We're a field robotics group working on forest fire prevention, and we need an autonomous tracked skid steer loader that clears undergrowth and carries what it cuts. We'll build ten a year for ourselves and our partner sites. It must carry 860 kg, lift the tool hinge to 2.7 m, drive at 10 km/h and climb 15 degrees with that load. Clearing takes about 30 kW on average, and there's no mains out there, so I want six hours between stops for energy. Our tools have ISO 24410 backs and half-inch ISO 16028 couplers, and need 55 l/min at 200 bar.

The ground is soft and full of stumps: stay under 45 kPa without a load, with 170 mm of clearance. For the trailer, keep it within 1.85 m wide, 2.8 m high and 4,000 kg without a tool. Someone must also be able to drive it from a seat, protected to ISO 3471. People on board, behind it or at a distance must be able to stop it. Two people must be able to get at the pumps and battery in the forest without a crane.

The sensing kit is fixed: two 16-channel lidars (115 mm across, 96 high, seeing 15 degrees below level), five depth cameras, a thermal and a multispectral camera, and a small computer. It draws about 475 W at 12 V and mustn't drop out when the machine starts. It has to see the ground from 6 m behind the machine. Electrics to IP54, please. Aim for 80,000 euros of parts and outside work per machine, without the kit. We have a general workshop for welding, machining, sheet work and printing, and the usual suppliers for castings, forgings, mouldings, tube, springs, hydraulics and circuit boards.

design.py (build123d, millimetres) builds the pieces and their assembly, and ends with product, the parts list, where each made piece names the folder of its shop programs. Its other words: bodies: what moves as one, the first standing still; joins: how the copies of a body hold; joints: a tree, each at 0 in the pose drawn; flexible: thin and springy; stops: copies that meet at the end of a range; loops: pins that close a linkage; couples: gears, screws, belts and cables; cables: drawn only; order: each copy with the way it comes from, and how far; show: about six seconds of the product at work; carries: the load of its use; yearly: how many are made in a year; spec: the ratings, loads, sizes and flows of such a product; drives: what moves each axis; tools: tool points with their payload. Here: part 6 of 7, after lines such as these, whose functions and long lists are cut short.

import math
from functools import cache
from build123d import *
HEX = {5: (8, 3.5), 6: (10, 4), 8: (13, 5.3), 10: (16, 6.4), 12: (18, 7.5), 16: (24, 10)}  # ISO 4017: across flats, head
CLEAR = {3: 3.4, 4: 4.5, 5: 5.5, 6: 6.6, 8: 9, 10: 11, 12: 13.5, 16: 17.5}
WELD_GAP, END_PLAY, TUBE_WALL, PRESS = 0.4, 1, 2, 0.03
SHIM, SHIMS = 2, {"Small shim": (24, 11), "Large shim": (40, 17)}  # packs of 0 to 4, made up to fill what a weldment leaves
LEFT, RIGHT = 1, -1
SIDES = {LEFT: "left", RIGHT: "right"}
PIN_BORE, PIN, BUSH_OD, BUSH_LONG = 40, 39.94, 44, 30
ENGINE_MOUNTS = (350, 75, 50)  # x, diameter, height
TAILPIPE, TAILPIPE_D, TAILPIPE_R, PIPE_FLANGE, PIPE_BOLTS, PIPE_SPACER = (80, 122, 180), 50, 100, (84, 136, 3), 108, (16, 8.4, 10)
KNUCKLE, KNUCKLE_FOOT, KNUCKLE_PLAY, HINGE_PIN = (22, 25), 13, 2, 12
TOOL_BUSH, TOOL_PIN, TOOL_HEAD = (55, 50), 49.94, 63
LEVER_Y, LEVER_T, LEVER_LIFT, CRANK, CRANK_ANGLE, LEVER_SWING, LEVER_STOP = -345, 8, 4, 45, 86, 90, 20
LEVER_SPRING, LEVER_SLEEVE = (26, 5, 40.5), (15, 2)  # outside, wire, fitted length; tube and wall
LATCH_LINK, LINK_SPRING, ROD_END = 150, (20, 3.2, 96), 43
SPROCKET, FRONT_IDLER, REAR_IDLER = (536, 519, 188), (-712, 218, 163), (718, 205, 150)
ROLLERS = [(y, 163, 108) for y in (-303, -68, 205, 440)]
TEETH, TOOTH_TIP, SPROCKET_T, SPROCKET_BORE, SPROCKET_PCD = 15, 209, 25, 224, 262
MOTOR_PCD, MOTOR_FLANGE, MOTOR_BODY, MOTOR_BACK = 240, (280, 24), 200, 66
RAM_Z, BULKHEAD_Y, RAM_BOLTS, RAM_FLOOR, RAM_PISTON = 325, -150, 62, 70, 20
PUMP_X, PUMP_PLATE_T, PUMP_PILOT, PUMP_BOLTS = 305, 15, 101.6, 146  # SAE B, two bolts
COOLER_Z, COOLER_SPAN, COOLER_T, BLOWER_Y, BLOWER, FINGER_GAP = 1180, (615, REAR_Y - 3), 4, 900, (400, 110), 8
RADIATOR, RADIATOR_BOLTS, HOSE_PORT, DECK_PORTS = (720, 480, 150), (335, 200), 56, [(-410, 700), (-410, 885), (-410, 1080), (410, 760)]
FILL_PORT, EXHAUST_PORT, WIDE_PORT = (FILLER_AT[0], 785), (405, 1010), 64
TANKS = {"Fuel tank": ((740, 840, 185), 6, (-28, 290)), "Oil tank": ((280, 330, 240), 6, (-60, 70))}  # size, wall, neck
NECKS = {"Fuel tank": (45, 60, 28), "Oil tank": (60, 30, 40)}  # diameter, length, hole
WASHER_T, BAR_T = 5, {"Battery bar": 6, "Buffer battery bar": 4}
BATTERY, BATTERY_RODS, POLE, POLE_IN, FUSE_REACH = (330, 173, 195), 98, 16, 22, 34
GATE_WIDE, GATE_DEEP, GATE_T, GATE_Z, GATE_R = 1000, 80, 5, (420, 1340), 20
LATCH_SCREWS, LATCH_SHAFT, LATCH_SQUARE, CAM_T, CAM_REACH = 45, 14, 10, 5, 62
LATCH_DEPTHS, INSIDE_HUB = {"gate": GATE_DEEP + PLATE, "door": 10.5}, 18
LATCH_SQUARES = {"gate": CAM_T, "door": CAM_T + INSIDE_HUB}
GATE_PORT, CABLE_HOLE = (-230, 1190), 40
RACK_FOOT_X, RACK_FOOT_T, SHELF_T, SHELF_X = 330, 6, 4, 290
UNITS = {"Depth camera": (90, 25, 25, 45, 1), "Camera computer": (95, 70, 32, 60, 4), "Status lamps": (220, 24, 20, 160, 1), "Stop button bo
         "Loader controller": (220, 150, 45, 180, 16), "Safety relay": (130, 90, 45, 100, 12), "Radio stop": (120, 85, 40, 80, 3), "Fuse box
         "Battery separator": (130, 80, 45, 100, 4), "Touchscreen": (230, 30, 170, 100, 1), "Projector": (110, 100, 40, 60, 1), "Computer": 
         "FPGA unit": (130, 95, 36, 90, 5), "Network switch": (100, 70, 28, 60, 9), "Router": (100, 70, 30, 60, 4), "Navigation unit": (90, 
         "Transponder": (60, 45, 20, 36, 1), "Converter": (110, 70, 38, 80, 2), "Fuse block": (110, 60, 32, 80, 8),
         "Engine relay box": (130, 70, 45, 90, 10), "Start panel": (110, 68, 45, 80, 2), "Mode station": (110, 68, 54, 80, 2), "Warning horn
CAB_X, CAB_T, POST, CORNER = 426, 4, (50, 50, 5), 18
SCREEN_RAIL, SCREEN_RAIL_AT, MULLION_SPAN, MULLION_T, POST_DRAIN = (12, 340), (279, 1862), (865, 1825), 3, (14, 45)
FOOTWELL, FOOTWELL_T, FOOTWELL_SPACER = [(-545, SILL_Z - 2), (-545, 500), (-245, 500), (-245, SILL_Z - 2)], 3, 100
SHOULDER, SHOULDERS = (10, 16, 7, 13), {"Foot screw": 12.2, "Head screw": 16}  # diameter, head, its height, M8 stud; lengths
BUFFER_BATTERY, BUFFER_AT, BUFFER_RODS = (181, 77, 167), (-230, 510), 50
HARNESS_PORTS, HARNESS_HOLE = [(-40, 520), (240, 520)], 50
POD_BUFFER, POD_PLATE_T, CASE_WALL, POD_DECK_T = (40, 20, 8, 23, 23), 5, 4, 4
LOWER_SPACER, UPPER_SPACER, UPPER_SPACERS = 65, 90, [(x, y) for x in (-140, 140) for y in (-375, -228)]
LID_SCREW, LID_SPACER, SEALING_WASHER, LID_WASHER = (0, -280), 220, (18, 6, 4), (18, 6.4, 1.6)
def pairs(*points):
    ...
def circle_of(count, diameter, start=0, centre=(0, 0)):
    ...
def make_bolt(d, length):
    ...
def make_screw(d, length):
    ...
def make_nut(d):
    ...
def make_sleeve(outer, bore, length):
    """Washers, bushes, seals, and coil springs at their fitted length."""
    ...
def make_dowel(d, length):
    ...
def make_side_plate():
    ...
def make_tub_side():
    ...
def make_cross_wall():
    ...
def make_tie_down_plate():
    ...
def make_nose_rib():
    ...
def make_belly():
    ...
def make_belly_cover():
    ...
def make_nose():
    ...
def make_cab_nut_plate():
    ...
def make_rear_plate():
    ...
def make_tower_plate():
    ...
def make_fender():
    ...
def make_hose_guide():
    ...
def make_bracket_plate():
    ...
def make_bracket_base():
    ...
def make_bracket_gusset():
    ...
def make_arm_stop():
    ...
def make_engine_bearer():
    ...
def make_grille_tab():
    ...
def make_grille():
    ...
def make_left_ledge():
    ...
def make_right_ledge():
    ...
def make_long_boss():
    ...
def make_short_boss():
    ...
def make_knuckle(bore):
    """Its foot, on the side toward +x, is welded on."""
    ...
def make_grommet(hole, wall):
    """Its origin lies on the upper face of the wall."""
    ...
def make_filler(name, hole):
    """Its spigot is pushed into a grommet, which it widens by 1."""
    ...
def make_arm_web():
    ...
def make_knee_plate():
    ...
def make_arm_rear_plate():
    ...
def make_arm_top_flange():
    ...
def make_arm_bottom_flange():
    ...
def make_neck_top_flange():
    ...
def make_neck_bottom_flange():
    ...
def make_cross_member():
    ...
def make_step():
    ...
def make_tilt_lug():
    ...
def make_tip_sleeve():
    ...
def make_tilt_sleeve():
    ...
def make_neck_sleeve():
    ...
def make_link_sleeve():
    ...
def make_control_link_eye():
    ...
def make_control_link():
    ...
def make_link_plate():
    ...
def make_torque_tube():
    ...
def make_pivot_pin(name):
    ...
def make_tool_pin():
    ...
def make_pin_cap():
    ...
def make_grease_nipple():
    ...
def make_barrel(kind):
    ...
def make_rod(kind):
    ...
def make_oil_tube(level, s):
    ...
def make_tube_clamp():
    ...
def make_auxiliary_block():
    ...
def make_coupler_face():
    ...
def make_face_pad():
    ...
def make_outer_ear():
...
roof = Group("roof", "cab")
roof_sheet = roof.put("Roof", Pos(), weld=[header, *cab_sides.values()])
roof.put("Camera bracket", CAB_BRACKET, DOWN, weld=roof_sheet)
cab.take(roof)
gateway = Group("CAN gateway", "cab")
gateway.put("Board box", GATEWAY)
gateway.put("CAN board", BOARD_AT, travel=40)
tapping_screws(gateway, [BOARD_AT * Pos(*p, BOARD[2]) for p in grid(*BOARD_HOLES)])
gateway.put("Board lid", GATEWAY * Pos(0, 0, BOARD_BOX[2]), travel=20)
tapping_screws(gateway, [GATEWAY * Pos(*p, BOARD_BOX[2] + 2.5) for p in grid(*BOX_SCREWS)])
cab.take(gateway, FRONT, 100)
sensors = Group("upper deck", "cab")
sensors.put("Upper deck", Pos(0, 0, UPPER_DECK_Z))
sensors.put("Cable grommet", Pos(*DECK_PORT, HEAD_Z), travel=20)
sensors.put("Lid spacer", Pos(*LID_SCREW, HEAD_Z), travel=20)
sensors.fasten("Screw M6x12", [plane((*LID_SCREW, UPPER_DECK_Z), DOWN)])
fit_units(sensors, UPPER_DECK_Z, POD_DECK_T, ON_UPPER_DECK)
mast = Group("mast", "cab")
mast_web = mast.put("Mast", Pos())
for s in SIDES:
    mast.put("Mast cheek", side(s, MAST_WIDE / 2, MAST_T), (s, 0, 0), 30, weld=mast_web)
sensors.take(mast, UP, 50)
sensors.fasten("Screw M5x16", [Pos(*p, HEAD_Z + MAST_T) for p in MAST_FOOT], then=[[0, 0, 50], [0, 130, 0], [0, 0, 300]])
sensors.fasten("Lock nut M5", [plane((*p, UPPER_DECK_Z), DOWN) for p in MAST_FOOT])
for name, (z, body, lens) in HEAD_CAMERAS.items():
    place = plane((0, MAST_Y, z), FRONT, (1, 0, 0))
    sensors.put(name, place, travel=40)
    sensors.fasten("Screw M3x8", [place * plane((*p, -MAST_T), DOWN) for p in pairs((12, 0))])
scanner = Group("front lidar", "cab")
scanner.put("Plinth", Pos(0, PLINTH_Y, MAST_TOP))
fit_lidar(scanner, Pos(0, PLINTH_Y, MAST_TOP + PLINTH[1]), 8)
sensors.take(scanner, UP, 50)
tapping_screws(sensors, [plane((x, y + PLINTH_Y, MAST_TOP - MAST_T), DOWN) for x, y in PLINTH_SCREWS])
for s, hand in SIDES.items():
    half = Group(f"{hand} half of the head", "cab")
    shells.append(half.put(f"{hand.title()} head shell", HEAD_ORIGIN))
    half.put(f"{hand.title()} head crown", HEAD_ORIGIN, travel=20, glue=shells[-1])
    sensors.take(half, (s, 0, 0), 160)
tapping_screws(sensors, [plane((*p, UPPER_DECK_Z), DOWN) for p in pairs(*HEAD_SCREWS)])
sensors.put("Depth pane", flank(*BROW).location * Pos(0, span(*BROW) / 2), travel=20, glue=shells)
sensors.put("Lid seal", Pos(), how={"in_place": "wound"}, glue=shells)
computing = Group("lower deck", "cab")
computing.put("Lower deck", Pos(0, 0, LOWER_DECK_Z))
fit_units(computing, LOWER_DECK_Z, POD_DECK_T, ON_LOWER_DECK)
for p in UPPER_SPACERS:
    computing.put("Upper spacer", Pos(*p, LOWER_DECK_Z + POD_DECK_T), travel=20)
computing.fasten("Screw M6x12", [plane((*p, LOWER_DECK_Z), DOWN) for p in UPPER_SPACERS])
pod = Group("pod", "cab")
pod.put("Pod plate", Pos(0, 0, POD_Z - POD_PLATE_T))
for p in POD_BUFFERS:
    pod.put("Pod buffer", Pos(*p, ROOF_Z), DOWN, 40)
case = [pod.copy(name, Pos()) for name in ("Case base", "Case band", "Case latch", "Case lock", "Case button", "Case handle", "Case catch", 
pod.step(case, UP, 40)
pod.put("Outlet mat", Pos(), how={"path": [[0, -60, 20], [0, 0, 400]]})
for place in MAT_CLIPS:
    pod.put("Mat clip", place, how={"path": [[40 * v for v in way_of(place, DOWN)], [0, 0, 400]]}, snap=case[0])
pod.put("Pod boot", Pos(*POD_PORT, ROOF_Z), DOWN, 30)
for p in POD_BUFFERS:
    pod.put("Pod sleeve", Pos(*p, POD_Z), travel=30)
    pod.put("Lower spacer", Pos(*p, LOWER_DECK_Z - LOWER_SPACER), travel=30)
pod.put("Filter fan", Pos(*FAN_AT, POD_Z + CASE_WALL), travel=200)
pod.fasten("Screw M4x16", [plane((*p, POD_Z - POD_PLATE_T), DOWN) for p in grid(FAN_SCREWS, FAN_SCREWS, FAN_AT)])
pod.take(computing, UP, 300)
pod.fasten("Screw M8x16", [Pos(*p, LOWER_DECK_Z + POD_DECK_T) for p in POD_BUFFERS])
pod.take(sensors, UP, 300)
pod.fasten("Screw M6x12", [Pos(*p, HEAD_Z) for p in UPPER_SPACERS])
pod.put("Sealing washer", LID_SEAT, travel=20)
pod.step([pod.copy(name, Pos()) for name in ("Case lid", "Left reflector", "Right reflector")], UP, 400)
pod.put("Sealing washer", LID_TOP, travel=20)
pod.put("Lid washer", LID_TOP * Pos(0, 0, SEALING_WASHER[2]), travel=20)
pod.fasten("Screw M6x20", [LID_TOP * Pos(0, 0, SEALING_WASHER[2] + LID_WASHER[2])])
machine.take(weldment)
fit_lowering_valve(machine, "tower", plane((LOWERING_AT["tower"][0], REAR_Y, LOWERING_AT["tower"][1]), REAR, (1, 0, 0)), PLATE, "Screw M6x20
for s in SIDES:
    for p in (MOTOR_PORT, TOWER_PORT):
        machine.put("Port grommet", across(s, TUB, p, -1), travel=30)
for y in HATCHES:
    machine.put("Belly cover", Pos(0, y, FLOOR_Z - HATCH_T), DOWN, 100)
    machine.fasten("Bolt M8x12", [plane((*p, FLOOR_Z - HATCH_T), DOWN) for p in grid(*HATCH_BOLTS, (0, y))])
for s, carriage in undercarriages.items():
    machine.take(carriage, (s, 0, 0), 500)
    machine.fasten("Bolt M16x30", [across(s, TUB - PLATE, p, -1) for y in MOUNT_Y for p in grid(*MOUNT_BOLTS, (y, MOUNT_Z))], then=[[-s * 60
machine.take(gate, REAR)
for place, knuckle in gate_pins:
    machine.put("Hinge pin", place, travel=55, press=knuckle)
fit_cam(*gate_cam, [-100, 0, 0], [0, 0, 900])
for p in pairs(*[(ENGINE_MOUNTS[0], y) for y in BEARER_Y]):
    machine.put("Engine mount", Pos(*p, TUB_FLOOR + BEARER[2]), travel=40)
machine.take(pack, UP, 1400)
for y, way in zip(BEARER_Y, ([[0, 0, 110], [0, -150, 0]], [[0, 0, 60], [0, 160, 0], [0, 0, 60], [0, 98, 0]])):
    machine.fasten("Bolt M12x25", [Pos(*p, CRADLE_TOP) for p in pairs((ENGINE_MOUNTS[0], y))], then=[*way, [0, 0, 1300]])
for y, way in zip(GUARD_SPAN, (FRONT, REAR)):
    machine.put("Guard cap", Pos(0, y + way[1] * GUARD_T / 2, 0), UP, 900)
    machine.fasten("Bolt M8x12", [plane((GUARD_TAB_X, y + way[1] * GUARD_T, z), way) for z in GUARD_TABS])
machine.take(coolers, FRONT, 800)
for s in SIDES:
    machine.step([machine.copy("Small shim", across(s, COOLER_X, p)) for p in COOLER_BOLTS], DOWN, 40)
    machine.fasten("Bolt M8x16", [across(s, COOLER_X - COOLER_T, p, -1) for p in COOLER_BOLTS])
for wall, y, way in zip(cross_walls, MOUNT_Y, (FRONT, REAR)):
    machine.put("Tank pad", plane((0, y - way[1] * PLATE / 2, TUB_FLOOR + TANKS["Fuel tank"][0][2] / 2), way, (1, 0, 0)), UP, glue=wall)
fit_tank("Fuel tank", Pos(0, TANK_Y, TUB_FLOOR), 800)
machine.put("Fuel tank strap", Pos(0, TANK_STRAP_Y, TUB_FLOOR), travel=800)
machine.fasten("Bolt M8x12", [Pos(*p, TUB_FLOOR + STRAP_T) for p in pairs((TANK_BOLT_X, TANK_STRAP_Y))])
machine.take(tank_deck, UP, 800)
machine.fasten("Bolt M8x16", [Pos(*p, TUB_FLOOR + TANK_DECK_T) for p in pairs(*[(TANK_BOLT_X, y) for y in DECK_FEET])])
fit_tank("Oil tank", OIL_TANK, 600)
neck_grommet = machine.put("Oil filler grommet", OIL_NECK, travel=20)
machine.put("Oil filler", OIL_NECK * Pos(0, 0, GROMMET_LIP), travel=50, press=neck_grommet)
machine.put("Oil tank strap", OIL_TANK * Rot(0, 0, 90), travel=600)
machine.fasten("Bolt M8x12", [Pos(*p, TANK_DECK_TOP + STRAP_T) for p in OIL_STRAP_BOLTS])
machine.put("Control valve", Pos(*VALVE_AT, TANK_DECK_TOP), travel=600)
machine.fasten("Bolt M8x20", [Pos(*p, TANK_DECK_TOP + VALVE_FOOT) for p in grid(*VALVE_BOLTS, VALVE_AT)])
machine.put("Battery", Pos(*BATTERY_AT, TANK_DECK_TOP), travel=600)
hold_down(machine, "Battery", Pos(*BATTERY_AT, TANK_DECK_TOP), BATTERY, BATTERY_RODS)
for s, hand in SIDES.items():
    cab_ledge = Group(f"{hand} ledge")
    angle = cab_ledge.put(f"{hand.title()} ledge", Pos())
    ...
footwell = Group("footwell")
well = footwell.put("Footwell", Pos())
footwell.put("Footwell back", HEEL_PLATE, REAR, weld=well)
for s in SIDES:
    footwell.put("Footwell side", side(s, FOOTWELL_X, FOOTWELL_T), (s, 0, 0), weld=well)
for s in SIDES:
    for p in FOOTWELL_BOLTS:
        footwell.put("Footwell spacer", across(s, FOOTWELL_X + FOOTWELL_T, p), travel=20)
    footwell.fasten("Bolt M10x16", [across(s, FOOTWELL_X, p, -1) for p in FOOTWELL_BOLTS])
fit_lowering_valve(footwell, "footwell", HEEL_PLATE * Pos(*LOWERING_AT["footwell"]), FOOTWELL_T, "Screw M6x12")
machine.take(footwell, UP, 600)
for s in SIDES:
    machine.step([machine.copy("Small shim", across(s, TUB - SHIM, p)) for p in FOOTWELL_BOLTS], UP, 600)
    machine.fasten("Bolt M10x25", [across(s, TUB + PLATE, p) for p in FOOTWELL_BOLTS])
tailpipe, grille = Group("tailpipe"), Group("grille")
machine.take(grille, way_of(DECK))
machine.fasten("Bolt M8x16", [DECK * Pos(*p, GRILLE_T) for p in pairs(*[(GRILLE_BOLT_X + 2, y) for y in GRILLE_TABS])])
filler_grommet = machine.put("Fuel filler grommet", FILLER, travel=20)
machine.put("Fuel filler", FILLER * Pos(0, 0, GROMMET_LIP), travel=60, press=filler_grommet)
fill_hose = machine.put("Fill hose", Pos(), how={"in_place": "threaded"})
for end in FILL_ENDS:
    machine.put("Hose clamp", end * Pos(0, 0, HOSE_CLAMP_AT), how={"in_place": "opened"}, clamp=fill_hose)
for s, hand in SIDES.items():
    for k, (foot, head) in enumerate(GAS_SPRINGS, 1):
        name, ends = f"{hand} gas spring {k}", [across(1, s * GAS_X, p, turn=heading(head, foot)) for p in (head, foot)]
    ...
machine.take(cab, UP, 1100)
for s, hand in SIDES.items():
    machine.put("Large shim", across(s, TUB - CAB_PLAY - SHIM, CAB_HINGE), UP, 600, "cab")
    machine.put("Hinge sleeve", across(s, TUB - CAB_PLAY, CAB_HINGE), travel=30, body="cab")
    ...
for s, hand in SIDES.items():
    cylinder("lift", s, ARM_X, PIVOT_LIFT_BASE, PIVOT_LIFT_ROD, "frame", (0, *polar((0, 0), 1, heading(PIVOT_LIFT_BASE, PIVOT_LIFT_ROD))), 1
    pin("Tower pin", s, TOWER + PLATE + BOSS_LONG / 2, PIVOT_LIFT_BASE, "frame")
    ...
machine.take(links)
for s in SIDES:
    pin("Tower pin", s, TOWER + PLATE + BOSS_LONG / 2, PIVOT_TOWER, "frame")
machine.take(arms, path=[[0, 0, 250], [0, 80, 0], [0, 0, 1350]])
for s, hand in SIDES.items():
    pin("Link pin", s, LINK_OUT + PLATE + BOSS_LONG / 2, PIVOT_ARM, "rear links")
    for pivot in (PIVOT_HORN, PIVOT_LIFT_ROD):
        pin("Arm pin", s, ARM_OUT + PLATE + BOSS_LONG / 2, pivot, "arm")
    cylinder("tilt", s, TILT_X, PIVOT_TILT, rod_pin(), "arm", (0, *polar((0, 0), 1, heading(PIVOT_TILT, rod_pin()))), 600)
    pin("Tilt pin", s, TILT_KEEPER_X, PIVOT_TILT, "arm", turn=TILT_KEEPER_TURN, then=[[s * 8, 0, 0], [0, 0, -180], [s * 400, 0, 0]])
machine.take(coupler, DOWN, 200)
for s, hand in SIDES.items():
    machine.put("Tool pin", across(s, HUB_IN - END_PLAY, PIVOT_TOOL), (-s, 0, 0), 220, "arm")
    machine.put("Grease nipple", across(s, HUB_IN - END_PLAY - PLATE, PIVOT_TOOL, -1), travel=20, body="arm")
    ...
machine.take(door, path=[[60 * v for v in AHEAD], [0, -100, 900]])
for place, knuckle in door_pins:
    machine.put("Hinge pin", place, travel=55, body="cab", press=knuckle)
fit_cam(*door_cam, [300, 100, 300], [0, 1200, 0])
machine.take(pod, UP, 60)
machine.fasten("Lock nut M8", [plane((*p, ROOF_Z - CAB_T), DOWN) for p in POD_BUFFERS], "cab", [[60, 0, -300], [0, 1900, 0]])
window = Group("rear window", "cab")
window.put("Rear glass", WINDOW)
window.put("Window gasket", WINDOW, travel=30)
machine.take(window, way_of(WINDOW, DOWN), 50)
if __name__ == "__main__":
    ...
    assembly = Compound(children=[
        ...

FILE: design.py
        *[place * make_side_plate() for place in PLACES["Side plate"]],  # Side plate
        *[place * make_tub_side() for place in PLACES["Tub side"]],  # Tub side
        *[place * make_nose_rib() for place in PLACES["Nose rib"]],  # Nose rib
        *[place * make_tie_down_plate() for place in PLACES["Tie-down plate"]],  # Tie-down plate
        *[place * make_cross_wall() for place in PLACES["Cross wall"]],  # Cross wall
        *[place * make_belly() for place in PLACES["Belly"]],  # Belly
        *[place * make_belly_cover() for place in PLACES["Belly cover"]],  # Belly cover
        *[place * make_nose() for place in PLACES["Nose"]],  # Nose
        *[place * make_cab_nut_plate() for place in PLACES["Cab nut plate"]],  # Cab nut plate
        *[place * make_rear_plate() for place in PLACES["Rear plate"]],  # Rear plate
        *[place * make_tower_plate() for place in PLACES["Tower plate"]],  # Tower plate
        *[place * make_fender() for place in PLACES["Fender"]],  # Fender
        *[place * make_hose_guide() for place in PLACES["Hose guide"]],  # Hose guide
        *[place * make_bracket_plate() for place in PLACES["Bracket plate"]],  # Bracket plate
        *[place * make_bracket_base() for place in PLACES["Bracket base"]],  # Bracket base
        *[place * make_bracket_gusset() for place in PLACES["Bracket gusset"]],  # Bracket gusset
        *[place * make_arm_stop() for place in PLACES["Arm stop"]],  # Arm stop
        *[place * make_engine_bearer() for place in PLACES["Engine bearer"]],  # Engine bearer
        *[place * make_grille_tab() for place in PLACES["Grille tab"]],  # Grille tab
        *[place * make_grille() for place in PLACES["Grille"]],  # Grille
        *[place * make_left_ledge() for place in PLACES["Left ledge"]],  # Left ledge
        *[place * make_right_ledge() for place in PLACES["Right ledge"]],  # Right ledge
        *[place * make_long_boss() for place in PLACES["Long boss"]],  # Long boss
        *[place * make_short_boss() for place in PLACES["Short boss"]],  # Short boss
        *[place * make_knuckle(HINGE_PIN - PRESS) for place in PLACES["Fixed knuckle"]],  # Fixed knuckle
        *[place * make_knuckle(HINGE_PIN + 0.5) for place in PLACES["Swinging knuckle"]],  # Swinging knuckle
        *[place * make_sleeve(BUSH_OD, PIN_BORE, BUSH_LONG) for place in PLACES["Pivot bush"]],  # Pivot bush
        *[place * make_sleeve(*SHIMS["Small shim"], SHIM) for place in PLACES["Small shim"]],  # Small shim
        *[place * make_sleeve(*SHIMS["Large shim"], SHIM) for place in PLACES["Large shim"]],  # Large shim
        *[place * make_arm_web() for place in PLACES["Arm web"]],  # Arm web
        *[place * make_knee_plate() for place in PLACES["Knee plate"]],  # Knee plate
        *[place * make_arm_rear_plate() for place in PLACES["Arm rear plate"]],  # Arm rear plate
        *[place * make_arm_top_flange() for place in PLACES["Arm top flange"]],  # Arm top flange
        *[place * make_arm_bottom_flange() for place in PLACES["Arm bottom flange"]],  # Arm bottom flange
        *[place * make_neck_top_flange() for place in PLACES["Neck top flange"]],  # Neck top flange
        *[place * make_neck_bottom_flange() for place in PLACES["Neck bottom flange"]],  # Neck bottom flange
        *[place * make_cross_member() for place in PLACES["Cross member"]],  # Cross member
        *[place * make_step() for place in PLACES["Step"]],  # Step
        *[place * make_tilt_lug() for place in PLACES["Tilt lug"]],  # Tilt lug
        *[place * make_tip_sleeve() for place in PLACES["Tip sleeve"]],  # Tip sleeve
        *[place * make_tilt_sleeve() for place in PLACES["Tilt sleeve"]],  # Tilt sleeve
        *[place * make_neck_sleeve() for place in PLACES["Neck sleeve"]],  # Neck sleeve
        *[place * make_link_sleeve() for place in PLACES["Link sleeve"]],  # Link sleeve
        *[place * make_link_plate() for place in PLACES["Link plate"]],  # Link plate
        *[place * make_torque_tube() for place in PLACES["Torque tube"]],  # Torque tube
        *[place * make_control_link() for place in PLACES["Control link"]],  # Control link
        *[place * make_control_link_eye() for place in PLACES["Control link eye"]],  # Control link eye
        *[place * make_pivot_pin("Tower pin") for place in PLACES["Tower pin"]],  # Tower pin
        *[place * make_pivot_pin("Link pin") for place in PLACES["Link pin"]],  # Link pin
        *[place * make_pivot_pin("Arm pin") for place in PLACES["Arm pin"]],  # Arm pin
        *[place * make_pivot_pin("Rod pin") for place in PLACES["Rod pin"]],  # Rod pin
        *[place * make_pivot_pin("Tilt pin") for place in PLACES["Tilt pin"]],  # Tilt pin
        *[place * make_tool_pin() for place in PLACES["Tool pin"]],  # Tool pin
        *[place * make_pin_cap() for place in PLACES["Pin cap"]],  # Pin cap
        *[place * make_oil_tube("upper", LEFT) for place in PLACES["Upper oil tube"]],  # Upper oil tube
        *[place * make_oil_tube("lower", LEFT) for place in PLACES["Lower oil tube"]],  # Lower oil tube
        *[place * make_coupler_face() for place in PLACES["Coupler face"]],  # Coupler face
        *[place * make_face_pad() for place in PLACES["Face pad"]],  # Face pad
        *[place * make_outer_ear() for place in PLACES["Outer ear"]],  # Outer ear
        *[place * make_inner_ear() for place in PLACES["Inner ear"]],  # Inner ear
        *[place * make_coupler_sill() for place in PLACES["Coupler sill"]],  # Coupler sill
        *[place * make_wedge_guide() for place in PLACES["Wedge guide"]],  # Wedge guide
        *[place * make_coupler_tube() for place in PLACES["Coupler tube"]],  # Coupler tube
        *[place * make_coupler_hub() for place in PLACES["Coupler hub"]],  # Coupler hub
        *[place * make_long_boss() for place in PLACES["Black long boss"]],  # Black long boss
        *[place * make_short_boss() for place in PLACES["Black short boss"]],  # Black short boss
        *[place * make_latch_lever() for place in PLACES["Latch lever"]],  # Latch lever
        *[place * make_lever_stop() for place in PLACES["Lever stop"]],  # Lever stop
        *[place * make_lever_sleeve() for place in PLACES["Lever sleeve"]],  # Lever sleeve
        *[place * make_trunnion() for place in PLACES["Trunnion"]],  # Trunnion
        *[place * make_wedge() for place in PLACES["Wedge"]],  # Wedge
        *[place * make_sleeve(LINK_SPRING[0], LINK_SPRING[0] - 2 * LINK_SPRING[1], LINK_SPRING[2]) for place in PLACES["Link spring"]],  # Link spring
        *[place * make_sleeve(LEVER_SPRING[0], LEVER_SPRING[0] - 2 * LEVER_SPRING[1], LEVER_SPRING[2]) for place in PLACES["Lever spring"]],  # Lever spring
        *[place * make_sleeve(34, 16, LEVER_LIFT) for place in PLACES["Friction washer"]],  # Friction washer
        *[place * make_sleeve(30, 10.5, 2.5) for place in PLACES["Lever washer"]],  # Lever washer
        *[place * make_sleeve(*TOOL_BUSH, BUSH_LONG) for place in PLACES["Tool bush"]],  # Tool bush
        *[place * make_dowel(10, 28) for place in PLACES["Wedge pin"]],  # Wedge pin
        *[place * make_sleeve(18.5, 9, 1.1) for place in PLACES["Trunnion clip"]],  # Trunnion clip
        *[place * make_rod_end() for place in PLACES["Rod end"]],  # Rod end
        *[place * make_grease_nipple() for place in PLACES["Grease nipple"]],  # Grease nipple
        *[place * make_test_point() for place in PLACES["Test point"]],  # Test point
        *[place * make_tube_clamp() for place in PLACES["Tube clamp"]],  # Tube clamp
        *[place * make_auxiliary_block() for place in PLACES["Auxiliary block"]],  # Auxiliary block
        *[place * make_barrel("lift") for place in PLACES["Lift barrel"]],  # Lift barrel
        *[place * make_rod("lift") for place in PLACES["Lift rod"]],  # Lift rod
        *[place * make_barrel("tilt") for place in PLACES["Tilt barrel"]],  # Tilt barrel
        *[place * make_rod("tilt") for place in PLACES["Tilt rod"]],  # Tilt rod
        *[place * make_outer_track_plate() for place in PLACES["Outer track plate"]],  # Outer track plate
        *[place * make_inner_track_plate() for place in PLACES["Inner track plate"]],  # Inner track plate
        *[place * make_track_frame_top() for place in PLACES["Track frame top"]],  # Track frame top
        *[place * make_idler_guard() for place in PLACES["Idler guard"]],  # Idler guard
        *[place * make_bulkhead() for place in PLACES["Bulkhead"]],  # Bulkhead
        *[place * make_slide_rail(22) for place in PLACES["Upper slide rail"]],  # Upper slide rail
        *[place * make_slide_rail(44) for place in PLACES["Lower slide rail"]],  # Lower slide rail
        *[place * make_track_mount() for place in PLACES["Track mount"]],  # Track mount
        *[place * make_mount_flange() for place in PLACES["Mount flange"]],  # Mount flange
        *[place * make_track_cover("Grease cover") for place in PLACES["Grease cover"]],  # Grease cover
        *[place * make_track_cover("Hose cover") for place in PLACES["Hose cover"]],  # Hose cover
        *[place * make_yoke_arm() for place in PLACES["Yoke arm"]],  # Yoke arm
        *[place * make_yoke_head() for place in PLACES["Yoke head"]],  # Yoke head
        *[place * make_wheel(FRONT_IDLER[2]) for place in PLACES["Front idler"]],  # Front idler
        *[place * make_idler_shaft() for place in PLACES["Front idler shaft"]],  # Front idler shaft
        *[place * make_wheel(REAR_IDLER[2]) for place in PLACES["Rear idler"]],  # Rear idler
        *[place * make_wheel_shaft() for place in PLACES["Rear idler shaft"]],  # Rear idler shaft
        *[place * make_wheel(ROLLERS[0][2]) for place in PLACES["Roller"]],  # Roller
        *[place * make_wheel_shaft() for place in PLACES["Roller shaft"]],  # Roller shaft
        *[place * make_sprocket() for place in PLACES["Sprocket"]],  # Sprocket
        *[place * make_track() for place in PLACES["Track"]],  # Track
        *[place * make_drive_motor() for place in PLACES["Drive motor"]],  # Drive motor
        *[place * make_drive_hub() for place in PLACES["Drive hub"]],  # Drive hub
        *[place * make_grease_ram() for place in PLACES["Grease ram"]],  # Grease ram
        *[place * make_ram_rod() for place in PLACES["Ram rod"]],  # Ram rod
        *[place * make_set_screw(10, 30) for place in PLACES["Set screw"]],  # Set screw
        *[place * make_cradle() for place in PLACES["Cradle"]],  # Cradle
        *[place * make_pump_bracket() for place in PLACES["Pump bracket"]],  # Pump bracket
        *[place * make_pump_gusset() for place in PLACES["Pump gusset"]],  # Pump gusset
        *[place * make_pulley("Engine pulley") for place in PLACES["Engine pulley"]],  # Engine pulley
        *[place * make_pulley("Pump pulley") for place in PLACES["Pump pulley"]],  # Pump pulley
        *[place * make_sleeve(54, CLEAR[10], WASHER_T) for place in PLACES["Shaft washer"]],  # Shaft washer
        *[place * make_belt_guard() for place in PLACES["Belt guard"]],  # Belt guard
        *[place * make_grille_tab() for place in PLACES["Guard tab"]],  # Guard tab
        *[place * make_guard_cap() for place in PLACES["Guard cap"]],  # Guard cap
        *[place * make_cooler_deck() for place in PLACES["Cooler deck"]],  # Cooler deck
        *[place * make_tank("Fuel tank") for place in PLACES["Fuel tank"]],  # Fuel tank
        *[place * make_tank("Oil tank") for place in PLACES["Oil tank"]],  # Oil tank
        *[place * make_strap("Fuel tank") for place in PLACES["Fuel tank strap"]],  # Fuel tank strap
        *[place * make_strap("Oil tank") for place in PLACES["Oil tank strap"]],  # Oil tank strap
        *[place * make_tank_deck() for place in PLACES["Tank deck"]],  # Tank deck
        *[place * make_tank_stop() for place in PLACES["Tank stop"]],  # Tank stop
        *[place * make_battery_tray(BATTERY, BATTERY_RODS) for place in PLACES["Battery tray"]],  # Battery tray
        *[place * make_hold_down("Battery bar", BATTERY_RODS) for place in PLACES["Battery bar"]],  # Battery bar
        *[place * make_engine_block() for place in PLACES["Engine block"]],  # Engine block
        *[place * make_keyed_shaft("Engine pulley", 310 - PULLEY_X) for place in PLACES["Crankshaft"]],  # Crankshaft
        *[place * make_air_cleaner() for place in PLACES["Air cleaner"]],  # Air cleaner
        *[place * make_silencer() for place in PLACES["Silencer"]],  # Silencer
        *[place * make_alternator() for place in PLACES["Alternator"]],  # Alternator
        *[place * make_starter() for place in PLACES["Starter"]],  # Starter
        *[place * make_pump_stack() for place in PLACES["Pump stack"]],  # Pump stack
        *[place * make_keyed_shaft("Pump pulley", PUMP_X + 9 - PULLEY_X) for place in PLACES["Pump shaft"]],  # Pump shaft
        *[place * make_tensioner_arm() for place in PLACES["Tensioner arm"]],  # Tensioner arm
        *[place * make_tensioner_wheel() for place in PLACES["Tensioner wheel"]],  # Tensioner wheel
        *[place * make_belt() for place in PLACES["Belt"]],  # Belt
        *[place * make_buffer(*ENGINE_MOUNTS[1:], 12, 18) for place in PLACES["Engine mount"]],  # Engine mount
        *[place * make_radiator() for place in PLACES["Radiator"]],  # Radiator
        *[place * make_oil_cooler() for place in PLACES["Oil cooler"]],  # Oil cooler
        *[place * make_blower() for place in PLACES["Blower"]],  # Blower
        *[place * make_tank_pad() for place in PLACES["Tank pad"]],  # Tank pad
        *[place * make_grommet(NECKS["Oil tank"][2], TANKS["Oil tank"][1]) for place in PLACES["Oil filler grommet"]],  # Oil filler grommet
        *[place * make_grommet(HOSE_PORT, COOLER_T) for place in PLACES["Hose grommet"]],  # Hose grommet
        *[place * make_filler("Oil filler", NECKS["Oil tank"][2]) for place in PLACES["Oil filler"]],  # Oil filler
        *[place * make_grommet(20, TANKS["Oil tank"][1]) for place in PLACES["Tank bush 20"]],  # Tank bush 20
        *[place * make_grommet(40, TANKS["Oil tank"][1]) for place in PLACES["Tank bush 40"]],  # Tank bush 40
        *[place * make_return_filter() for place in PLACES["Return filter"]],  # Return filter
        *[place * make_fitting("Fuel pickup") for place in PLACES["Fuel pickup"]],  # Fuel pickup
        *[place * make_fitting("Fuel nipple") for place in PLACES["Fuel nipple"]],  # Fuel nipple
        *[place * make_fitting("Fuel sender") for place in PLACES["Fuel sender"]],  # Fuel sender
        *[place * make_fitting("Suction nipple") for place in PLACES["Suction nipple"]],  # Suction nipple
        *[place * make_fitting("Return diffuser") for place in PLACES["Return diffuser"]],  # Return diffuser
        *[place * make_fitting("Drain nipple") for place in PLACES["Drain nipple"]],  # Drain nipple
        *[place * make_fitting("Level switch") for place in PLACES["Level switch"]],  # Level switch
        *[place * make_control_valve() for place in PLACES["Control valve"]],  # Control valve

        *[place * make_battery(BATTERY) for place in PLACES["Battery"]],  # Battery
        *[place * make_terminal_fuse() for place in PLACES["Battery fuse"]],  # Battery fuse
        *[place * make_tailgate() for place in PLACES["Tailgate"]],  # Tailgate
        *[place * make_gate_cap() for place in PLACES["Gate cap"]],  # Gate cap
        *[place * make_arm_support() for place in PLACES["Arm support"]],  # Arm support
        *[place * make_support_post() for place in PLACES["Support post"]],  # Support post
        *[place * make_latch_cam() for place in PLACES["Latch cam"]],  # Latch cam
        *[place * make_rack_tube(RACK_LENGTHS["Rack rail"]) for place in PLACES["Rack rail"]],  # Rack rail
        *[place * make_rack_tube(RACK_LENGTHS["Rack post"]) for place in PLACES["Rack post"]],  # Rack post
        *[place * make_rack_tube(RACK_LENGTHS["Rack stay"]) for place in PLACES["Rack stay"]],  # Rack stay
        *[place * make_rack_foot() for place in PLACES["Rack foot"]],  # Rack foot
        *[place * make_rack_tab() for place in PLACES["Rack tab"]],  # Rack tab
        *[place * make_shelf() for place in PLACES["Shelf"]],  # Shelf
        *[place * make_lidar_post() for place in PLACES["Lidar post"]],  # Lidar post
        *[place * make_camera_bracket() for place in PLACES["Camera bracket"]],  # Camera bracket
        *[place * make_tube_plug() for place in PLACES["Tube plug"]],  # Tube plug
        *[place * make_grommet(CABLE_HOLE, GATE_T) for place in PLACES["Gate grommet"]],  # Gate grommet
        *[place * make_grommet(CABLE_HOLE, SHELF_T) for place in PLACES["Cable grommet"]],  # Cable grommet
        *[place * make_dowel(HINGE_PIN, 2 * KNUCKLE[1]) for place in PLACES["Hinge pin"]],  # Hinge pin
        *[place * make_sleeve(30, 6.4, 1.5) for place in PLACES["Lidar washer"]],  # Lidar washer
        *[place * make_sleeve(12, 6.4, 1.6) for place in PLACES["Cam washer"]],  # Cam washer
        *[place * make_latch_body() for place in PLACES["Gate latch"]],  # Gate latch
        *[place * make_latch_handle("gate") for place in PLACES["Gate handle"]],  # Gate handle
        *[place * make_latch_body() for place in PLACES["Door latch"]],  # Door latch
        *[place * make_latch_handle("door") for place in PLACES["Door handle"]],  # Door handle
        *[place * make_inside_handle() for place in PLACES["Inside handle"]],  # Inside handle
        *[place * make_lidar_base() for place in PLACES["Lidar"]],  # Lidar
        *[place * make_lidar_window() for place in PLACES["Lidar window"]],  # Lidar window
        *[place * make_stop_button() for place in PLACES["Stop button"]],  # Stop button
        *[place * make_unit("Stop button box") for place in PLACES["Stop button box"]],  # Stop button box
        *[place * make_unit("Status lamps") for place in PLACES["Status lamps"]],  # Status lamps
        *[place * make_unit("Depth camera") for place in PLACES["Depth camera"]],  # Depth camera
        *[place * make_unit("Camera computer") for place in PLACES["Camera computer"]],  # Camera computer
        *[place * make_cab_floor() for place in PLACES["Cab floor"]],  # Cab floor
        *[place * make_footwell() for place in PLACES["Footwell"]],  # Footwell
        *[place * make_footwell_back() for place in PLACES["Footwell back"]],  # Footwell back
        *[place * make_footwell_side() for place in PLACES["Footwell side"]],  # Footwell side
        *[place * make_post("Lower front post") for place in PLACES["Lower front post"]],  # Lower front post
        *[place * make_post("Left upper front post") for place in PLACES["Left upper front post"]],  # Left upper front post
        *[place * make_post("Right upper front post") for place in PLACES["Right upper front post"]],  # Right upper front post
        *[place * make_post("Lower rear post") for place in PLACES["Lower rear post"]],  # Lower rear post
        *[place * make_post("Upper rear post") for place in PLACES["Upper rear post"]],  # Upper rear post
        *[place * make_post("Header corner") for place in PLACES["Header corner"]],  # Header corner
        *[place * make_post("Header") for place in PLACES["Header"]],  # Header
        *[place * make_cab_sill() for place in PLACES["Cab sill"]],  # Cab sill
        *[place * make_post("Roof rail") for place in PLACES["Roof rail"]],  # Roof rail
        *[place * make_post("Rear header") for place in PLACES["Rear header"]],  # Rear header
        *[place * make_cab_front() for place in PLACES["Cab front"]],  # Cab front
        *[place * make_cab_side() for place in PLACES["Cab side"]],  # Cab side
        *[place * make_cab_back() for place in PLACES["Cab back"]],  # Cab back
        *[place * make_roof() for place in PLACES["Roof"]],  # Roof
        *[place * make_cab_boss() for place in PLACES["Cab boss"]],  # Cab boss
        *[place * make_gas_spring_pad() for place in PLACES["Gas spring pad"]],  # Gas spring pad
        *[place * make_hinge_sleeve() for place in PLACES["Hinge sleeve"]],  # Hinge sleeve
        *[place * make_window_rail() for place in PLACES["Window rail"]],  # Window rail
        *[place * make_drip_rail() for place in PLACES["Drip rail"]],  # Drip rail
        *[place * make_grab_handle() for place in PLACES["Grab handle"]],  # Grab handle
        *[place * make_door_frame() for place in PLACES["Door frame"]],  # Door frame
        *[place * make_door_tube() for place in PLACES["Door tube"]],  # Door tube
        *[place * make_door_pane() for place in PLACES["Door pane"]],  # Door pane
        *[place * make_battery_tray(BUFFER_BATTERY, BUFFER_RODS) for place in PLACES["Buffer battery tray"]],  # Buffer battery tray
        *[place * make_hold_down("Buffer battery bar", BUFFER_RODS) for place in PLACES["Buffer battery bar"]],  # Buffer battery bar
        *[place * make_board_box() for place in PLACES["Board box"]],  # Board box
        *[place * make_board_lid() for place in PLACES["Board lid"]],  # Board lid
        *[place * make_board() for place in PLACES["CAN board"]],  # CAN board
        *[place * make_tapping_screw() for place in PLACES["Tapping screw"]],  # Tapping screw
        *[place * make_side_glass() for place in PLACES["Side glass"]],  # Side glass
        *[place * make_rear_glass() for place in PLACES["Rear glass"]],  # Rear glass
        *[place * make_window_gasket() for place in PLACES["Window gasket"]],  # Window gasket
        *[place * make_grommet(HARNESS_HOLE, CAB_T) for place in PLACES["Harness grommet"]],  # Harness grommet
        *[place * make_door_seal() for place in PLACES["Door seal"]],  # Door seal
        *[place * make_door_switch() for place in PLACES["Door switch"]],  # Door switch
        *[place * make_work_lamp() for place in PLACES["Work lamp"]],  # Work lamp
        *[place * make_gas_spring_tube() for place in PLACES["Gas spring tube"]],  # Gas spring tube
        *[place * make_gas_spring_rod() for place in PLACES["Gas spring rod"]],  # Gas spring rod
        *[place * make_shoulder_screw(SHOULDERS["Foot screw"]) for place in PLACES["Foot screw"]],  # Foot screw
        *[place * make_shoulder_screw(SHOULDERS["Head screw"]) for place in PLACES["Head screw"]],  # Head screw
        *[place * make_spacer(10, FOOTWELL_SPACER) for place in PLACES["Footwell spacer"]],  # Footwell spacer
        *[place * make_terminal_fuse() for place in PLACES["Buffer battery fuse"]],  # Buffer battery fuse
        *[place * make_seat_base() for place in PLACES["Seat base"]],  # Seat base
        *[place * make_seat() for place in PLACES["Seat"]],  # Seat
        *[place * make_seat_bar() for place in PLACES["Seat bar"]],  # Seat bar
        *[place * make_console() for place in PLACES["Console"]],  # Console
        *[place * make_battery(BUFFER_BATTERY) for place in PLACES["Buffer battery"]],  # Buffer battery
        *[place * make_unit("Loader controller") for place in PLACES["Loader controller"]],  # Loader controller
        *[place * make_unit("Fuse box") for place in PLACES["Fuse box"]],  # Fuse box
        *[place * make_unit("Battery separator") for place in PLACES["Battery separator"]],  # Battery separator
        *[place * make_unit("Safety relay") for place in PLACES["Safety relay"]],  # Safety relay
        *[place * make_unit("Radio stop") for place in PLACES["Radio stop"]],  # Radio stop
        *[place * make_unit("Touchscreen") for place in PLACES["Touchscreen"]],  # Touchscreen
        *[place * make_unit("Projector") for place in PLACES["Projector"]],  # Projector
        *[place * make_pod_plate() for place in PLACES["Pod plate"]],  # Pod plate
        *[place * make_lower_deck() for place in PLACES["Lower deck"]],  # Lower deck
        *[place * make_upper_deck() for place in PLACES["Upper deck"]],  # Upper deck
        *[place * make_mast() for place in PLACES["Mast"]],  # Mast
        *[place * make_mast_cheek() for place in PLACES["Mast cheek"]],  # Mast cheek
        *[place * make_left_head_shell() for place in PLACES["Left head shell"]],  # Left head shell
        *[place * make_right_head_shell() for place in PLACES["Right head shell"]],  # Right head shell
        *[place * make_left_head_crown() for place in PLACES["Left head crown"]],  # Left head crown
        *[place * make_right_head_crown() for place in PLACES["Right head crown"]],  # Right head crown
        *[place * make_plinth() for place in PLACES["Plinth"]],  # Plinth
        *[place * make_depth_pane() for place in PLACES["Depth pane"]],  # Depth pane
        *[place * make_pod_sleeve() for place in PLACES["Pod sleeve"]],  # Pod sleeve
        *[place * make_oil_tube("upper", RIGHT) for place in PLACES["Right upper oil tube"]],  # Right upper oil tube
        *[place * make_oil_tube("lower", RIGHT) for place in PLACES["Right lower oil tube"]],  # Right lower oil tube
        *[place * make_trough_floor() for place in PLACES["Trough floor"]],  # Trough floor
        *[place * make_drip_rail(SCREEN_RAIL) for place in PLACES["Screen rail"]],  # Screen rail
        *[place * make_mullion_strip() for place in PLACES["Mullion strip"]],  # Mullion strip
        *[place * make_tailpipe() for place in PLACES["Tailpipe"]],  # Tailpipe
        *[place * make_tailpipe_flange() for place in PLACES["Tailpipe flange"]],  # Tailpipe flange
        *[place * make_sleeve(*PIPE_SPACER) for place in PLACES["Tailpipe spacer"]],  # Tailpipe spacer
        *[place * make_heat_shield() for place in PLACES["Heat shield"]],  # Heat shield
        *[place * make_fill_hose() for place in PLACES["Fill hose"]],  # Fill hose
        *[place * make_hose_clamp() for place in PLACES["Hose clamp"]],  # Hose clamp
        *[place * make_grommet(WIDE_PORT, COOLER_T) for place in PLACES["Fill hose grommet"]],  # Fill hose grommet
        *[place * make_lowering_valve() for place in PLACES["Lowering valve"]],  # Lowering valve
        *[place * make_lowering_knob() for place in PLACES["Lowering knob"]],  # Lowering knob
        *[place * make_seat_bar_pivot() for place in PLACES["Seat bar pivot"]],  # Seat bar pivot
        *[place * make_unit("Engine relay box") for place in PLACES["Engine relay box"]],  # Engine relay box
        *[place * make_unit("Start panel") for place in PLACES["Start panel"]],  # Start panel
        *[place * make_unit("Mode station") for place in PLACES["Mode station"]],  # Mode station
        *[place * make_unit("Warning horn") for place in PLACES["Warning horn"]],  # Warning horn
        *[place * make_rim_reflector(LEFT) for place in PLACES["Left rim reflector"]],  # Left rim reflector
        *[place * make_rim_reflector(RIGHT) for place in PLACES["Right rim reflector"]],  # Right rim reflector
        *[place * make_case_catch() for place in PLACES["Case catch"]],  # Case catch
        *[place * make_buffer(*POD_BUFFER) for place in PLACES["Pod buffer"]],  # Pod buffer
        *[place * make_filter_fan() for place in PLACES["Filter fan"]],  # Filter fan
        *[place * make_spacer(8, LOWER_SPACER) for place in PLACES["Lower spacer"]],  # Lower spacer
        *[place * make_spacer(6, UPPER_SPACER) for place in PLACES["Upper spacer"]],  # Upper spacer
        *[place * make_spacer(6, LID_SPACER) for place in PLACES["Lid spacer"]],  # Lid spacer
        *[place * make_case_part("Case base") for place in PLACES["Case base"]],  # Case base
        *[place * make_case_part("Case band") for place in PLACES["Case band"]],  # Case band
        *[place * make_case_part("Case lid") for place in PLACES["Case lid"]],  # Case lid
        *[place * make_case_latch() for place in PLACES["Case latch"]],  # Case latch
        *[place * make_case_lock() for place in PLACES["Case lock"]],  # Case lock
        *[place * make_case_button() for place in PLACES["Case button"]],  # Case button
        *[place * make_case_handle() for place in PLACES["Case handle"]],  # Case handle
        *[place * make_left_reflector() for place in PLACES["Left reflector"]],  # Left reflector
        *[place * make_right_reflector() for place in PLACES["Right reflector"]],  # Right reflector
        *[place * make_sleeve(*SEALING_WASHER) for place in PLACES["Sealing washer"]],  # Sealing washer
        *[place * make_sleeve(*LID_WASHER) for place in PLACES["Lid washer"]],  # Lid washer
        *[place * make_pod_boot() for place in PLACES["Pod boot"]],  # Pod boot
        *[place * make_outlet_mat() for place in PLACES["Outlet mat"]],  # Outlet mat
        *[place * make_mat_clip() for place in PLACES["Mat clip"]],  # Mat clip
        *[place * make_lid_seal() for place in PLACES["Lid seal"]],  # Lid seal
        *[place * make_camera("Multispectral camera") for place in PLACES["Multispectral camera"]],  # Multispectral camera
        *[place * make_camera("Thermal camera") for place in PLACES["Thermal camera"]],  # Thermal camera
        *[place * make_unit("Computer") for place in PLACES["Computer"]],  # Computer
        *[place * make_unit("FPGA unit") for place in PLACES["FPGA unit"]],  # FPGA unit
        *[place * make_unit("Converter") for place in PLACES["Converter"]],  # Converter
        *[place * make_unit("Fuse block") for place in PLACES["Fuse block"]],  # Fuse block
        *[place * make_unit("Network switch") for place in PLACES["Network switch"]],  # Network switch
        *[place * make_unit("Router") for place in PLACES["Router"]],  # Router
        *[place * make_unit("Navigation unit") for place in PLACES["Navigation unit"]],  # Navigation unit
        *[place * make_unit("Transponder") for place in PLACES["Transponder"]],  # Transponder
        *[place * make_bolt(8, 12) for place in PLACES["Bolt M8x12"]],  # Bolt M8x12
        *[place * make_bolt(8, 16) for place in PLACES["Bolt M8x16"]],  # Bolt M8x16
        *[place * make_bolt(8, 20) for place in PLACES["Bolt M8x20"]],  # Bolt M8x20
        *[place * make_bolt(8, 30) for place in PLACES["Bolt M8x30"]],  # Bolt M8x30
        *[place * make_bolt(8, 80) for place in PLACES["Bolt M8x80"]],  # Bolt M8x80
        *[place * make_bolt(8, 170) for place in PLACES["Bolt M8x170"]],  # Bolt M8x170
        *[place * make_bolt(8, 200) for place in PLACES["Bolt M8x200"]],  # Bolt M8x200
        *[place * make_bolt(10, 16) for place in PLACES["Bolt M10x16"]],  # Bolt M10x16
        *[place * make_bolt(10, 25) for place in PLACES["Bolt M10x25"]],  # Bolt M10x25
        *[place * make_bolt(10, 65) for place in PLACES["Bolt M10x65"]],  # Bolt M10x65
        *[place * make_bolt(12, 25) for place in PLACES["Bolt M12x25"]],  # Bolt M12x25
        *[place * make_bolt(12, 30) for place in PLACES["Bolt M12x30"]],  # Bolt M12x30
        *[place * make_bolt(12, 35) for place in PLACES["Bolt M12x35"]],  # Bolt M12x35
        *[place * make_bolt(12, 45) for place in PLACES["Bolt M12x45"]],  # Bolt M12x45
        *[place * make_bolt(16, 30) for place in PLACES["Bolt M16x30"]],  # Bolt M16x30
        *[place * make_bolt(16, 35) for place in PLACES["Bolt M16x35"]],  # Bolt M16x35
        *[place * make_bolt(16, 40) for place in PLACES["Bolt M16x40"]],  # Bolt M16x40
        *[place * make_bolt(16, 50) for place in PLACES["Bolt M16x50"]],  # Bolt M16x50
        *[place * make_nut(5) for place in PLACES["Lock nut M5"]],  # Lock nut M5
        *[place * make_nut(8) for place in PLACES["Lock nut M8"]],  # Lock nut M8
        *[place * make_nut(10) for place in PLACES["Lock nut M10"]],  # Lock nut M10
        *[place * make_nut(12) for place in PLACES["Lock nut M12"]],  # Lock nut M12

        *[place * make_screw(3, 8) for place in PLACES["Screw M3x8"]],  # Screw M3x8
        *[place * make_screw(3, 10) for place in PLACES["Screw M3x10"]],  # Screw M3x10
        *[place * make_screw(4, 8) for place in PLACES["Screw M4x8"]],  # Screw M4x8
        *[place * make_screw(4, 10) for place in PLACES["Screw M4x10"]],  # Screw M4x10
        *[place * make_screw(4, 16) for place in PLACES["Screw M4x16"]],  # Screw M4x16
        *[place * make_screw(5, 16) for place in PLACES["Screw M5x16"]],  # Screw M5x16
        *[place * make_screw(6, 12) for place in PLACES["Screw M6x12"]],  # Screw M6x12
        *[place * make_screw(6, 16) for place in PLACES["Screw M6x16"]],  # Screw M6x16
        *[place * make_screw(6, 20) for place in PLACES["Screw M6x20"]],  # Screw M6x20
        *[place * make_screw(8, 16) for place in PLACES["Screw M8x16"]],  # Screw M8x16
        *[place * make_screw(8, 25) for place in PLACES["Screw M8x25"]],  # Screw M8x25
        *[place * make_screw(10, 130) for place in PLACES["Screw M10x130"]],  # Screw M10x130
    ])

S355, S235, C45, CRMO, STAINLESS, ALU = "structural steel S355", "mild steel S235", "steel C45", "alloy steel 42CrMo4", "stainless steel 304", "aluminium 5052-H32"
WHITE, BLACK, DARK = "white paint", "black paint", "#26282a paint"


def made(folder, material, finish):
    return {"folder": folder, "material": material, "finish": finish}


def bought(name, material, finish, grams, threads=()):
    return {"bought": name, "material": material, "finish": finish, "grams": grams, **({"threads": threads} if threads else {})}


LIFT_CYLINDER = "hydraulic cylinder 57/38 x 600 with hose-burst valve and linear encoder, eye ends for 40 mm pins, 228 bar"
TILT_CYLINDER = "hydraulic cylinder 70/38 x 356 with lock valve and linear encoder, eye ends for 40 mm pins, 228 bar"
TRACK_MOTOR = "radial-piston wheel motor 630 cm3, 345 bar, with taper roller bearings, face seal, spring-applied disc brake and rotary encoder"
TRACK_ADJUSTER = "track adjuster: grease ram of 100 mm stroke with check valve and recoil spring"
SEALED = "for 320 x 86 rubber track: hardened treads, oil-filled, with taper roller bearings, metal face seals and fill plug"
WHEEL_UNITS = {"Front idler": f"front idler 326 {SEALED}", "Rear idler": f"rear idler 300 {SEALED}", "Roller": f"track roller 216 {SEALED}"}
SHAFT_THREADS = [thread(16, (0, 0, way * SHAFT_HALF), (0, 0, way * (SHAFT_HALF - SHAFT_THREAD))) for way in SIDES]
ENGINE_UNIT = "turbodiesel engine 2.4 l, 46 kW at 2700 rpm, with speed encoder, glow plugs, stop solenoid, coolant and oil pressure senders, air cleaner, shielded silencer, starter and 12 V 90 A alternator"
PUMP_UNIT = "tandem variable piston pump 2 x 35 cm3 with 12 V 1.5 A servo solenoids, gear pump 64 l/min, fan and charge pump, and charge filter"
BELT_TENSIONER = "flanged belt tensioner, arm 110, spring 40 N m, 40 degrees of travel, with a ball-bearing idler for three ribs XPA"
COOLING_PACK = "cooling pack: engine radiator with oil cooler, closed fan shroud, and a 2 l header tank with its 90 kPa filler cap"
LIDAR_UNIT = "16-channel lidar with Ethernet, 12 V 10 W, IP67"
STOP_STATION = "stop button in a box, twist release, two opening contacts, IP65"


def electronics(name, sold_as, grams, finish="black plastic"):
    return bought(sold_as, "aluminium case", finish, grams, [thread(unit_screw(name), (*p, 0), (*p, 8)) for p in pairs((UNITS[name][3] / 2, 0))])


def latch(name, handle=False):
    end = -LATCH_DEPTHS[name] - LATCH_SQUARES[name]
    threads = [thread(6, (0, 0, end + 0.3), (0, 0, end + 16))] if handle else [thread(5, (0, y, 0), (0, y, 14)) for y in (LATCH_SCREWS, -LATCH_SCREWS)]
    return bought(f"quarter-turn handle with detent, grip {LATCH_DEPTHS[name]}", "zinc", "black paint", 260, threads)


GAS_SPRING = "gas spring with eyes 14/28, stroke 250, length 638, 1900 N, with a lock at full stroke"
SEAT_UNIT = "low suspension seat with a lap belt and a two-channel seat switch"
SEAT_BAR_UNIT = "padded seat bar on two friction pivots of 10 N m, with end stops and a two-channel interlock switch"
LOWERING_VALVE = "hand lowering valve: seat valve with pull knob, spring return and 1.5 mm orifice, 350 bar"


def shoulder_screw(name):
    return bought(f"shoulder screw 10 x {SHOULDERS[name]:.0f}, M8, ISO 7379, 12.9", "alloy steel 12.9", "blackened steel", 22, [thread(8, (0, 0, 0), (0, 0, -SHOULDER[3]), True)])


TOP_CASE = "motorcycle top case, 56 litres"


def spacer(d, length):
    return bought(f"hexagon spacer M{d} x {length}, tapped at both ends", "zinc steel", "zinc steel", round(0.0062 * HEX[d][0] ** 2 * length), [thread(d, (0, 0, 0), (0, 0, 16)), thread(d, (0, 0, length), (0, 0, length - 16))])

product = {
    "name": "Autonomous tracked skid steer loader robot",
    "yearly": 10,
    "pieces": {
        "Port grommet": bought("rubber grommet for a 120 mm hole, wall 10", "rubber NBR", "black rubber", 35),
        "Fuel filler grommet": bought("rubber grommet for a 50 mm hole, wall 5", "rubber NBR", "black rubber", 10),
        "Fuel filler": bought("fuel filler with vented cap, breather nipple and beaded spigot for 45 mm hose, for a 50 mm hole", "PA6", "black plastic", 110),
        "Side plate": made("side_plate", S355, WHITE),
        "Tub side": made("tub_side", S355, DARK),
        "Nose rib": made("nose_rib", S355, DARK),
        "Tie-down plate": made("tie_down_plate", S355, WHITE),
        "Cross wall": made("cross_wall", S355, DARK),
        "Belly": made("belly", S235, DARK),
        "Belly cover": made("belly_cover", S235, DARK),
        "Nose": made("nose", S235, WHITE),
        "Cab nut plate": made("cab_nut_plate", S355, WHITE),
        "Rear plate": made("rear_plate", S355, WHITE),
        "Tower plate": made("tower_plate", S355, WHITE),
        "Fender": made("fender", S235, WHITE),
        "Hose guide": made("hose_guide", S235, WHITE),
        "Bracket plate": made("bracket_plate", S355, WHITE),
        "Bracket base": made("bracket_base", S355, WHITE),
        "Bracket gusset": made("bracket_gusset", S355, WHITE),
        "Arm stop": made("arm_stop", S355, WHITE),
        "Engine bearer": made("engine_bearer", S235, DARK),
        "Grille tab": made("grille_tab", S355, WHITE),
        "Grille": made("grille", S235, BLACK),
        "Left ledge": made("left_ledge", S355, WHITE),
        "Right ledge": made("right_ledge", S355, WHITE),
        "Long boss": made("long_boss", S355, WHITE),
        "Short boss": made("short_boss", S355, WHITE),
        "Fixed knuckle": made("fixed_knuckle", S235, BLACK),
        "Swinging knuckle": made("swinging_knuckle", S235, BLACK),
        "Pivot bush": bought("wrapped composite bush 40 x 44 x 30", "mild steel strip with sintered bronze and PTFE lining", "tin-plated steel", 60),
        "Small shim": bought("pack of shim washers 11 x 24, four leaves of 0.5", "steel", "zinc steel", 6),
        "Large shim": bought("pack of shim washers 17 x 40, four leaves of 0.5", "steel", "zinc steel", 16),
        "Arm web": made("arm_web", S355, WHITE),
        "Knee plate": made("knee_plate", S355, WHITE),
        "Arm rear plate": made("arm_rear_plate", S355, WHITE),
        "Arm top flange": made("arm_top_flange", S355, WHITE),
        "Arm bottom flange": made("arm_bottom_flange", S355, WHITE),
        "Neck top flange": made("neck_top_flange", S355, WHITE),
        "Neck bottom flange": made("neck_bottom_flange", S355, WHITE),
        "Cross member": made("cross_member", S355, WHITE),
        "Step": made("step", S235, WHITE),
        "Tilt lug": made("tilt_lug", S355, WHITE),
        "Tip sleeve": made("tip_sleeve", S355, WHITE),
        "Tilt sleeve": made("tilt_sleeve", S355, WHITE),
        "Neck sleeve": made("neck_sleeve", S355, WHITE),
        "Link sleeve": made("link_sleeve", S355, WHITE),
        "Link plate": made("link_plate", S355, WHITE),
        "Torque tube": made("torque_tube", S355, WHITE),
        "Control link": made("control_link", S355, BLACK),
        "Control link eye": made("control_link_eye", S355, BLACK),
        "Tower pin": made("tower_pin", CRMO, "steel"),
        "Link pin": made("link_pin", CRMO, "steel"),
        "Arm pin": made("arm_pin", CRMO, "steel"),
        "Rod pin": made("rod_pin", CRMO, "steel"),
        "Tilt pin": made("tilt_pin", CRMO, "steel"),
        "Tool pin": made("tool_pin", CRMO, "blackened steel"),
        "Pin cap": made("pin_cap", S235, WHITE),
        "Upper oil tube": made("upper_oil_tube", S235, "zinc steel"),
        "Lower oil tube": made("lower_oil_tube", S235, "zinc steel"),
        "Coupler face": made("coupler_face", S355, BLACK),
        "Face pad": made("face_pad", S355, BLACK),
        "Outer ear": made("outer_ear", S355, BLACK),
        "Inner ear": made("inner_ear", S355, BLACK),
        "Coupler sill": made("coupler_sill", S355, BLACK),
        "Wedge guide": made("wedge_guide", S355, BLACK),
        "Coupler tube": made("coupler_tube", S355, BLACK),
        "Coupler hub": made("coupler_hub", S355, BLACK),
        "Black long boss": made("long_boss", S355, BLACK),
        "Black short boss": made("short_boss", S355, BLACK),
        "Latch lever": made("latch_lever", S355, BLACK),
        "Lever stop": made("lever_stop", S235, BLACK),
        "Lever sleeve": made("lever_sleeve", S235, "zinc steel"),
        "Trunnion": made("trunnion", C45, "zinc steel"),
        "Wedge": made("wedge", CRMO, "zinc steel"),
        "Link spring": made("link_spring", "spring steel", "steel"),
        "Lever spring": made("lever_spring", "spring steel", "steel"),
        "Friction washer": bought("bronze thrust washer 16 x 34 x 4", "phosphor bronze", "bronze", 25),
        "Lever washer": bought("large washer ISO 7093 M10, 30 x 2.5", "steel", "zinc steel", 12),
        "Tool bush": bought("wrapped composite bush 50 x 55 x 30", "mild steel strip with sintered bronze and PTFE lining", "tin-plated steel", 95),
        "Wedge pin": {"bought": "ISO2338 10x28"},
        "Trunnion clip": {"bought": "DIN6799 9"},
        "Rod end": bought("rod end M10 female", "steel", "zinc steel", 75, [thread(10, (0, -ROD_END, 0), (0, 20 - ROD_END, 0))]),
        "Grease nipple": bought("cone grease nipple M8 x 1", "zinc steel", "zinc steel", 4.4, [thread(8, (0, 0, -5.5), (0, 0, 0), True, 1)]),
        "Test point": bought("hydraulic test point M8", "zinc steel", "zinc steel", 60, [thread(8, (0, 0, -8), (0, 0, 0), True)]),
        "Tube clamp": bought("half of a twin tube clamp 16, DIN 3015-3", "PA6", "black plastic", 15),
        "Auxiliary block": bought("auxiliary coupler block, two 1/2 inch flat-face couplers ISO 16028 and case drain", "steel", "zinc steel", 4200),
        "Lift barrel": bought(LIFT_CYLINDER, "steel", "black paint", 13500),
        "Lift rod": bought(LIFT_CYLINDER, "steel, hard chromed", "chrome", 8500),
        "Tilt barrel": bought(TILT_CYLINDER, "steel", "dark grey paint", 8500),
        "Tilt rod": bought(TILT_CYLINDER, "steel, hard chromed", "chrome", 5800),
        "Outer track plate": made("outer_track_plate", S355, BLACK),
        "Inner track plate": made("inner_track_plate", S355, BLACK),
        "Track frame top": made("track_frame_top", S355, BLACK),
        "Idler guard": made("idler_guard", S355, BLACK),
        "Bulkhead": made("bulkhead", S355, BLACK),
        "Upper slide rail": made("upper_slide_rail", S355, BLACK),
        "Lower slide rail": made("lower_slide_rail", S355, BLACK),
        "Track mount": made("track_mount", S355, BLACK),
        "Mount flange": made("mount_flange", S355, BLACK),
        "Grease cover": made("grease_cover", S235, BLACK),
        "Hose cover": made("hose_cover", S235, BLACK),
        "Yoke arm": made("yoke_arm", S355, BLACK),
        "Yoke head": made("yoke_head", S355, BLACK),
        "Front idler": bought(WHEEL_UNITS["Front idler"], "forged steel, hardened", BLACK, 42000),
        "Front idler shaft": bought(WHEEL_UNITS["Front idler"], "steel, hardened", "blackened steel", 4200),
        "Rear idler": bought(WHEEL_UNITS["Rear idler"], "forged steel, hardened", BLACK, 35000),
        "Rear idler shaft": bought(WHEEL_UNITS["Rear idler"], "steel, hardened", "blackened steel", 4800, SHAFT_THREADS),
        "Roller": bought(WHEEL_UNITS["Roller"], "forged steel, hardened", "steel", 21000),
        "Roller shaft": bought(WHEEL_UNITS["Roller"], "steel, hardened", "blackened steel", 4800, SHAFT_THREADS),
        "Sprocket": made("sprocket", "wear steel 450 HB", BLACK),
        "Track": bought("rubber track 320 x 86 x 49 with steel cords and forged bars", "rubber", "#3b352f rubber", 170000),
        "Drive motor": bought(TRACK_MOTOR, "cast iron", "black paint", 46000, [thread(16, (*p, 0), (*p, MOTOR_FLANGE[1])) for p in circle_of(8, MOTOR_PCD, 22.5)]),
        "Drive hub": bought(TRACK_MOTOR, "steel", "#26282a paint", 26000, [thread(12, (*p, 0), (*p, -20)) for p in circle_of(8, SPROCKET_PCD)]),
        "Grease ram": bought(TRACK_ADJUSTER, "steel", "black paint", 10500, [thread(12, (*p, 0), (*p, 18)) for p in pairs((RAM_BOLTS, 0))]),
        "Ram rod": bought(TRACK_ADJUSTER, "steel, hard chromed", "chrome", 2100, [thread(16, (0, 0, RAM_LONG), (0, 0, RAM_LONG - 30))]),
        "Set screw": {"bought": "ISO4026 M10x30"},
        "Cradle": made("cradle", S355, DARK),
        "Pump bracket": made("pump_bracket", S355, DARK),
        "Pump gusset": made("pump_gusset", S355, DARK),
        "Engine pulley": made("engine_pulley", C45, "blackened steel"),
        "Pump pulley": made("pump_pulley", C45, "blackened steel"),
        "Shaft washer": made("shaft_washer", S235, "zinc steel"),
        "Belt guard": made("belt_guard", S235, BLACK),
        "Guard tab": made("grille_tab", S355, BLACK),
        "Guard cap": made("guard_cap", S235, BLACK),
        "Cooler deck": made("cooler_deck", S235, BLACK),
        "Fuel tank": made("fuel_tank", "HDPE", "black plastic"),
        "Oil tank": made("oil_tank", "PA6", "#e4e0d2 plastic"),
        "Fuel tank strap": made("fuel_tank_strap", S235, BLACK),
        "Oil tank strap": made("oil_tank_strap", S235, BLACK),
        "Tank deck": made("tank_deck", S235, BLACK),
        "Tank stop": made("tank_stop", S235, DARK),
        "Battery tray": made("battery_tray", S235, BLACK),
        "Battery bar": made("battery_bar", S235, BLACK),
